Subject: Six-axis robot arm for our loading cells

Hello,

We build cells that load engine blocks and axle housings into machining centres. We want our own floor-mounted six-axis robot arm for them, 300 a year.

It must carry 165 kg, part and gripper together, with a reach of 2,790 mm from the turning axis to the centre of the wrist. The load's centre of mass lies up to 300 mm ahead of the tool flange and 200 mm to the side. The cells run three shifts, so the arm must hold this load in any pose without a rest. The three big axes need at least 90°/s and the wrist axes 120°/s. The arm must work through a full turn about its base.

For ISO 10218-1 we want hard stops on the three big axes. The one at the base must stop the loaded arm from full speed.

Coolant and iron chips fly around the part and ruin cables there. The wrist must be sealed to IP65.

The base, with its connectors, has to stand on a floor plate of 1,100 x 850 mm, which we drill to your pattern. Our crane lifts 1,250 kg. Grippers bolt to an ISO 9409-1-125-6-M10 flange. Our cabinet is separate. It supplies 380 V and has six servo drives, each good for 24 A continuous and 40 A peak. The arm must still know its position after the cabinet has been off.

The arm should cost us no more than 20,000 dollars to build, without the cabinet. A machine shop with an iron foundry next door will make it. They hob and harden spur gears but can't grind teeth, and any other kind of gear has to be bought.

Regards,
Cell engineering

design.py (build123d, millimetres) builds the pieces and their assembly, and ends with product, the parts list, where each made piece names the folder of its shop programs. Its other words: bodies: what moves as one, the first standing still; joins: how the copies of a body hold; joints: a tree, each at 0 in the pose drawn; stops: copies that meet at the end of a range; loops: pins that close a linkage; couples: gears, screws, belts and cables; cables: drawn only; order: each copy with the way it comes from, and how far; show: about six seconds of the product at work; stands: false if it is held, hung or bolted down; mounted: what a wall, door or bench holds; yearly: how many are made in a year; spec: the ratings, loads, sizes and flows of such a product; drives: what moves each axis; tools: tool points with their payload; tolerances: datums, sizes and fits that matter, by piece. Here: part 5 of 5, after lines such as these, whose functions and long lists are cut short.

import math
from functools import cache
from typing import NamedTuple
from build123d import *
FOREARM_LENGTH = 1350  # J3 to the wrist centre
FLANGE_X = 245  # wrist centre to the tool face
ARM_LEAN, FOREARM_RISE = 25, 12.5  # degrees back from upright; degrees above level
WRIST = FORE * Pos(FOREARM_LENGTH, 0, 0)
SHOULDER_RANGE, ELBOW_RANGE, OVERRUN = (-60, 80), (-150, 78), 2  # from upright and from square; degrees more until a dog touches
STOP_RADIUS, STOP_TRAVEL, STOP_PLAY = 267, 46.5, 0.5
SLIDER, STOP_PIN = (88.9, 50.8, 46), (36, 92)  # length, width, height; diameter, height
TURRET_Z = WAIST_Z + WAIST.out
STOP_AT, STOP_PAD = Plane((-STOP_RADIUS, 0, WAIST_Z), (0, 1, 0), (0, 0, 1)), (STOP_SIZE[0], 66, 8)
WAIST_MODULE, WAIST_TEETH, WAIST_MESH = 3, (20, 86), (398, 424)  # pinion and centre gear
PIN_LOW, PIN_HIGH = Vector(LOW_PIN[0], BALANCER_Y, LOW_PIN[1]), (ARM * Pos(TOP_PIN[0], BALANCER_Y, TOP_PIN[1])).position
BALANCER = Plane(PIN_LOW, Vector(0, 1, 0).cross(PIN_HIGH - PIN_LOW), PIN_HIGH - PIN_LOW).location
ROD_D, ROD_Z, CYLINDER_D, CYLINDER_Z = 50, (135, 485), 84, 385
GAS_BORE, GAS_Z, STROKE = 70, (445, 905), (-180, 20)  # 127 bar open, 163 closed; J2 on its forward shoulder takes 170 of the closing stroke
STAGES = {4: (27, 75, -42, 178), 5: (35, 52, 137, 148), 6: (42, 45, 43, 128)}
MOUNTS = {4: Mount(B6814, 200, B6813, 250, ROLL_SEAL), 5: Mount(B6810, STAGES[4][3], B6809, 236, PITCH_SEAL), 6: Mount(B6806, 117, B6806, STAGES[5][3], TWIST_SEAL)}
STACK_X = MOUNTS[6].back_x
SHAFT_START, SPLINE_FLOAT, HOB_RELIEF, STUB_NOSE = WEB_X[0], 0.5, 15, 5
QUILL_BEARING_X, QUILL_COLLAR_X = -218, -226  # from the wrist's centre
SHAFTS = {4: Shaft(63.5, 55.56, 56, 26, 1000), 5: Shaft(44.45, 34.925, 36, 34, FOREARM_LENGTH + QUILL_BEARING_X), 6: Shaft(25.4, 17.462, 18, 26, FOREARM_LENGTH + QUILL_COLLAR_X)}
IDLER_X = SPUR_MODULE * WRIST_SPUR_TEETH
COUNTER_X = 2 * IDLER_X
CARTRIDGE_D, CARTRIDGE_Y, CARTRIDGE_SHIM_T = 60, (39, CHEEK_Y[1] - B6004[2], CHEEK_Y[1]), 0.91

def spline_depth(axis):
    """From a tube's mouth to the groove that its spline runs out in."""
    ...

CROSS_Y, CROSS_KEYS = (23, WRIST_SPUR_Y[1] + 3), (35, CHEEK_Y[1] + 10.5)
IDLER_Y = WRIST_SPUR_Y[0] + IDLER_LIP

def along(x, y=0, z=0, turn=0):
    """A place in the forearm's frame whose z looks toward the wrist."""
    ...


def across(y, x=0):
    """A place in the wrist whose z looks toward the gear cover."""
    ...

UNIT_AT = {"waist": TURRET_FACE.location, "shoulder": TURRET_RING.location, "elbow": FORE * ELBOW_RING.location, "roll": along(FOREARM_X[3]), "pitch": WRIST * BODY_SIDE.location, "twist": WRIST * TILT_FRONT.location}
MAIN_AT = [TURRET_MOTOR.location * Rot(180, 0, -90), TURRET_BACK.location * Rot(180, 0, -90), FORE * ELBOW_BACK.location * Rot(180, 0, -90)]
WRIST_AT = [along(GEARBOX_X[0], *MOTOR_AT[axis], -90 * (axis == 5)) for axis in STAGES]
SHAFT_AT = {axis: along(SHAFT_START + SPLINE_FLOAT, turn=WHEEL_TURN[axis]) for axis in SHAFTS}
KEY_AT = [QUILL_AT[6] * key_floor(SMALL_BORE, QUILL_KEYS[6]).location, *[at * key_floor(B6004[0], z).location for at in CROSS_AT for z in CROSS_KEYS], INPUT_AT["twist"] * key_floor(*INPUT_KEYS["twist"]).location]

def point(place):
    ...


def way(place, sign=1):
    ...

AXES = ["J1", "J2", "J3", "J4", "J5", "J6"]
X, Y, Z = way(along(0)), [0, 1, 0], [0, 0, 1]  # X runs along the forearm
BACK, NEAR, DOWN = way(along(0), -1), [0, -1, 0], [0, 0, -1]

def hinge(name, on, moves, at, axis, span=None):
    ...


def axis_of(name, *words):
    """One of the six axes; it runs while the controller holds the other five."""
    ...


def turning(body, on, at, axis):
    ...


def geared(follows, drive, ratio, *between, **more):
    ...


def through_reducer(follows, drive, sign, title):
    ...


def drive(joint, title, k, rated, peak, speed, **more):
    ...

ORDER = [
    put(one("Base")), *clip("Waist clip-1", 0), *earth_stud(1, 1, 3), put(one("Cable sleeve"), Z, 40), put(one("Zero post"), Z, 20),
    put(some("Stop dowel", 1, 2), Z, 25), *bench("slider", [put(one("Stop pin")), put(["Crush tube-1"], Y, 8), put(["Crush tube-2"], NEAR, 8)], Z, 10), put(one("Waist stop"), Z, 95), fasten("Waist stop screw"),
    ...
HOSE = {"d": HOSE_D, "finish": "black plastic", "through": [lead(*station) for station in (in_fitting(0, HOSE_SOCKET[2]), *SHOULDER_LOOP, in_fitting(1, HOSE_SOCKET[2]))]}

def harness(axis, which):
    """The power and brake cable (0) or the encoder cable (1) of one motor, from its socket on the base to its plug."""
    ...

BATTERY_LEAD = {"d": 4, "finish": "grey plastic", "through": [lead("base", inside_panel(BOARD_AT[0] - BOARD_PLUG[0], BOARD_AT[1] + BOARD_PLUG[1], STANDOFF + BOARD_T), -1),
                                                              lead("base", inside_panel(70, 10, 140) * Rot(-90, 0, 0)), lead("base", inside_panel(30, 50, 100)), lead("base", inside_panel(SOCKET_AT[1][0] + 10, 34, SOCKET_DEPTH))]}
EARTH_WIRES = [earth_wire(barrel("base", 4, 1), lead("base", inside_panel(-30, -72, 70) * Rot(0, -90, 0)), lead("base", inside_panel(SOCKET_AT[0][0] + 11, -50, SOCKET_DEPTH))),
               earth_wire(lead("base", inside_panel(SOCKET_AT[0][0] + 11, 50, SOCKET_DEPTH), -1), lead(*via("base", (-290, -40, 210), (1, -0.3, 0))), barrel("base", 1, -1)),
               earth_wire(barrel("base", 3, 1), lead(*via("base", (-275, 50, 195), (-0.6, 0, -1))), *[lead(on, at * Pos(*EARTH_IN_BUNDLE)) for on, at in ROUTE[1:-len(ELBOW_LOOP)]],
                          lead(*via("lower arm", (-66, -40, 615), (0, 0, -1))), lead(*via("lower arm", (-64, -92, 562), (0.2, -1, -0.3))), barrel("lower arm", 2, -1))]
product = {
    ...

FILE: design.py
    # The controller limits all six ranges. J1, J2 and J3 meet a mechanical stop about two degrees past either end.
    "joints": [
        axis_of("J1", "base", "turret", Pos(0, 0, TURRET_Z), Z, [-180, 180]),
        axis_of("J2", "turret", "lower arm", UNIT_AT["shoulder"], Y, [ARM_LEAN + end for end in SHOULDER_RANGE]),
        axis_of("J3", "lower arm", "forearm", UNIT_AT["elbow"], Y, [FOREARM_RISE - ARM_LEAN + end for end in ELBOW_RANGE]),
        axis_of("J4", "forearm", "wrist", UNIT_AT["roll"], X, [-360, 360]),
        axis_of("J5", "wrist", "hand", UNIT_AT["pitch"], Y, [-135, 135]),
        axis_of("J6", "hand", "flange", UNIT_AT["twist"], X, [-360, 360]),
        hinge("balancer swing", "turret", "balancer rod", BALANCER, Y),
        {"name": "balancer stroke", "type": "slide", "on": "balancer rod", "moves": "balancer cylinder", "at": point(BALANCER * Pos(0, 0, CYLINDER_Z)), "axis": way(BALANCER), "range": list(STROKE)},
        # The stop pin slides freely in its block. From 162 degrees on, the turret's dog may push it along.
        {"name": "waist stop", "type": "slide", "on": "base", "moves": "stop pin", "at": point(STOP_AT.location * Pos(0, 0, SLIDER[2] / 2)), "axis": Y, "range": [-STOP_TRAVEL, STOP_TRAVEL]},
        turning("centre gear", "turret", Pos(0, 0, TURRET_Z), Z), turning("J1 rotor", "turret", MAIN_AT[0], Z), turning("J2 rotor", "turret", MAIN_AT[1], Y), turning("J3 rotor", "forearm", MAIN_AT[2], Y),
        *[turning(f"J{axis} rotor", "forearm", at, X) for axis, at in zip(STAGES, WRIST_AT)],
        turning("roll tube", "forearm", along(MOUNTS[4].back_x + 5), X), turning("pitch wheel", "forearm", along(STAGES[4][3] + 3), X), turning("twist wheel", "forearm", along(STACK_X + 3), X),
        turning("pitch tube", "wrist", along(FOREARM_LENGTH + QUILL_BEARING_X + 6), X), turning("twist shaft", "wrist", along(FOREARM_LENGTH - 42), X), turning("pitch input", "wrist", UNIT_AT["pitch"], Y),
        turning("cross shaft", "wrist", across(CARTRIDGE_Y[1] + 6), Y), turning("first spur", "hand", across(CROSS_KEYS[1]), Y), turning("idler", "hand", across(IDLER_Y + 6, IDLER_X), Y),
        turning("counter shaft", "hand", across(CARTRIDGE_Y[1] + 6, COUNTER_X), Y), turning("twist input", "hand", UNIT_AT["twist"], X)],
    "stops": [{"joint": "waist stop", "at": end, "between": [f"Crush tube-{k}", "Waist stop-1"]} for k, end in enumerate((STOP_TRAVEL, -STOP_TRAVEL), 1)],
    # The last three loops are no pins but a parallel key and two splines, each between a gear and its shaft; they close the wrist's differential
    "loops": [{"between": ["balancer cylinder", "lower arm"], "at": list(PIN_HIGH), "axis": Y},
              {"between": ["first spur", "cross shaft"], "at": point(KEY_AT[2] * Pos(0, 0, 5)), "axis": Y},
              *[{"between": pair, "at": point(SHAFT_AT[axis] * Pos(SHAFTS[axis].teeth / 2, 0, (HOB_RELIEF + spline_depth(axis)) / 2)), "axis": X} for axis, pair in ((5, ["pitch wheel", "pitch tube"]), (6, ["twist wheel", "twist shaft"]))]],
    "couples": [
        through_reducer("centre gear", "J1", -1, "Waist"), geared("J1 rotor", "centre gear", -WAIST_TEETH[1] / WAIST_TEETH[0], "Waist pinion-1", "Centre gear-1"),
        through_reducer("J2 rotor", "J2", 1, "Shoulder"), through_reducer("J3 rotor", "J3", -1, "Elbow"), through_reducer("roll tube", "J4", 1, "Roll"),
        through_reducer("pitch input", "J5", 1, "Pitch"), geared("pitch tube", "pitch input", -1, "Large mitre gear RH-1", "Large mitre gear LH-1"),
        through_reducer("twist input", "J6", 1, "Twist"), geared("counter shaft", "twist input", -1, "Small mitre gear RH-2", "Small mitre gear LH-2"),
        geared("idler", "counter shaft", -1, "Idler gear-1", "Wrist spur gear-2"), geared("first spur", "idler", -1, "Wrist spur gear-1", "Idler gear-1"),
        geared("twist shaft", "cross shaft", 1, "Small mitre gear RH-1", "Small mitre gear LH-1"),
        *[geared(f"J{axis} rotor", body, -STAGES[axis][1] / STAGES[axis][0], f"{name} pinion-1", f"{name} wheel-1") for axis, body, name in ((4, "roll tube", "Roll"), (5, "pitch wheel", "Pitch"), (6, "twist wheel", "Twist"))]],
    # Overall ratios are 155, 171, 159, 119, 100 and 65. At full stretch the balancer takes 6300 N m off J2.
    # The J6 motor turns with J4 as well as with J5
    "drives": [drive("J1", "Main", 1, 3100, 7800, 115), drive("J2", "Main", 2, 5800, 10100, 105), drive("J3", "Main", 3, 4900, 9300, 113),
               drive("J4", "Wrist", 1, 1100, 2500, 140), drive("J5", "Wrist", 2, 1100, 2400, 168, **{"with": "J4"}), drive("J6", "Wrist", 3, 570, 1500, 257, **{"with": "J5"})],
    "tools": [{"on": "Tool flange-1", "at": point(WRIST * Pos(FLANGE_X, 0, 0)), "payload_kg": 165}],
    # Rails, all from the cabinet, whose drives guard the motors against overload and whose two-channel stop circuit opens the contactors and the brake rail:
    #   motors: 3 x 380 V from six drives, 24 A rated and 40 A peak on J1 to J3 (6 mm2, 90 C: 26 A in this bundle at 40 C), 7.8 A and 17 A on J4 to J6 (1.5 mm2); power socket, one cable and power plug a motor
    #   brakes: 24 V from each drive's brake output, 1 A on J1 to J3 and 0.6 A on J4 to J6; a shielded pair in the same cable
    #   encoders: 5 V, 0.15 A each, and a serial pair to each drive; signal socket, one cable and encoder plug a motor
    #   encoder backup: 3.6 V, 0.6 mA from the battery board, by its lead to the signal socket and a pair in each encoder cable
    #   earth: 6 mm2 from the power socket to a stud on the panel and to one on the base, and on from there, inside the bundle, to one beside the lower arm's gland; a core in each power cable to each motor, which earths the link that carries it
    "cables": [*[harness(axis, which) for axis in range(6) for which in (0, 1)], BATTERY_LEAD, *EARTH_WIRES, HOSE],
    "order": ORDER,
    "show": [{"move": dict(zip(AXES, pose)), "seconds": seconds} for pose, seconds in (
        ((-60, 62, 8, 0, 33, 0), 1.4), ((-60, 76, 12, 0, 15, 90), 0.8), ((-60, 30, -10, 0, 82, 90), 1), ((125, 55, -25, 90, -70, -180), 2), ((0, 0, 0, 0, 0, 0), 1.6))],
    "stands": False,
    "mounted": ["Base-1"],
    "spec": {"grams": 1100000, "volts": 380, "mates": [["Tool flange-1", "PCD 125"]],
             "loads": [{"on": "Tool flange-1", "newtons": 1620, "way": DOWN, "at": point(WRIST * Pos(FLANGE_X, 0, 0))}, {"on": "Lower pin-1", "newtons": 32000, "way": way(BALANCER, -1), "at": list(PIN_LOW)}]},
}
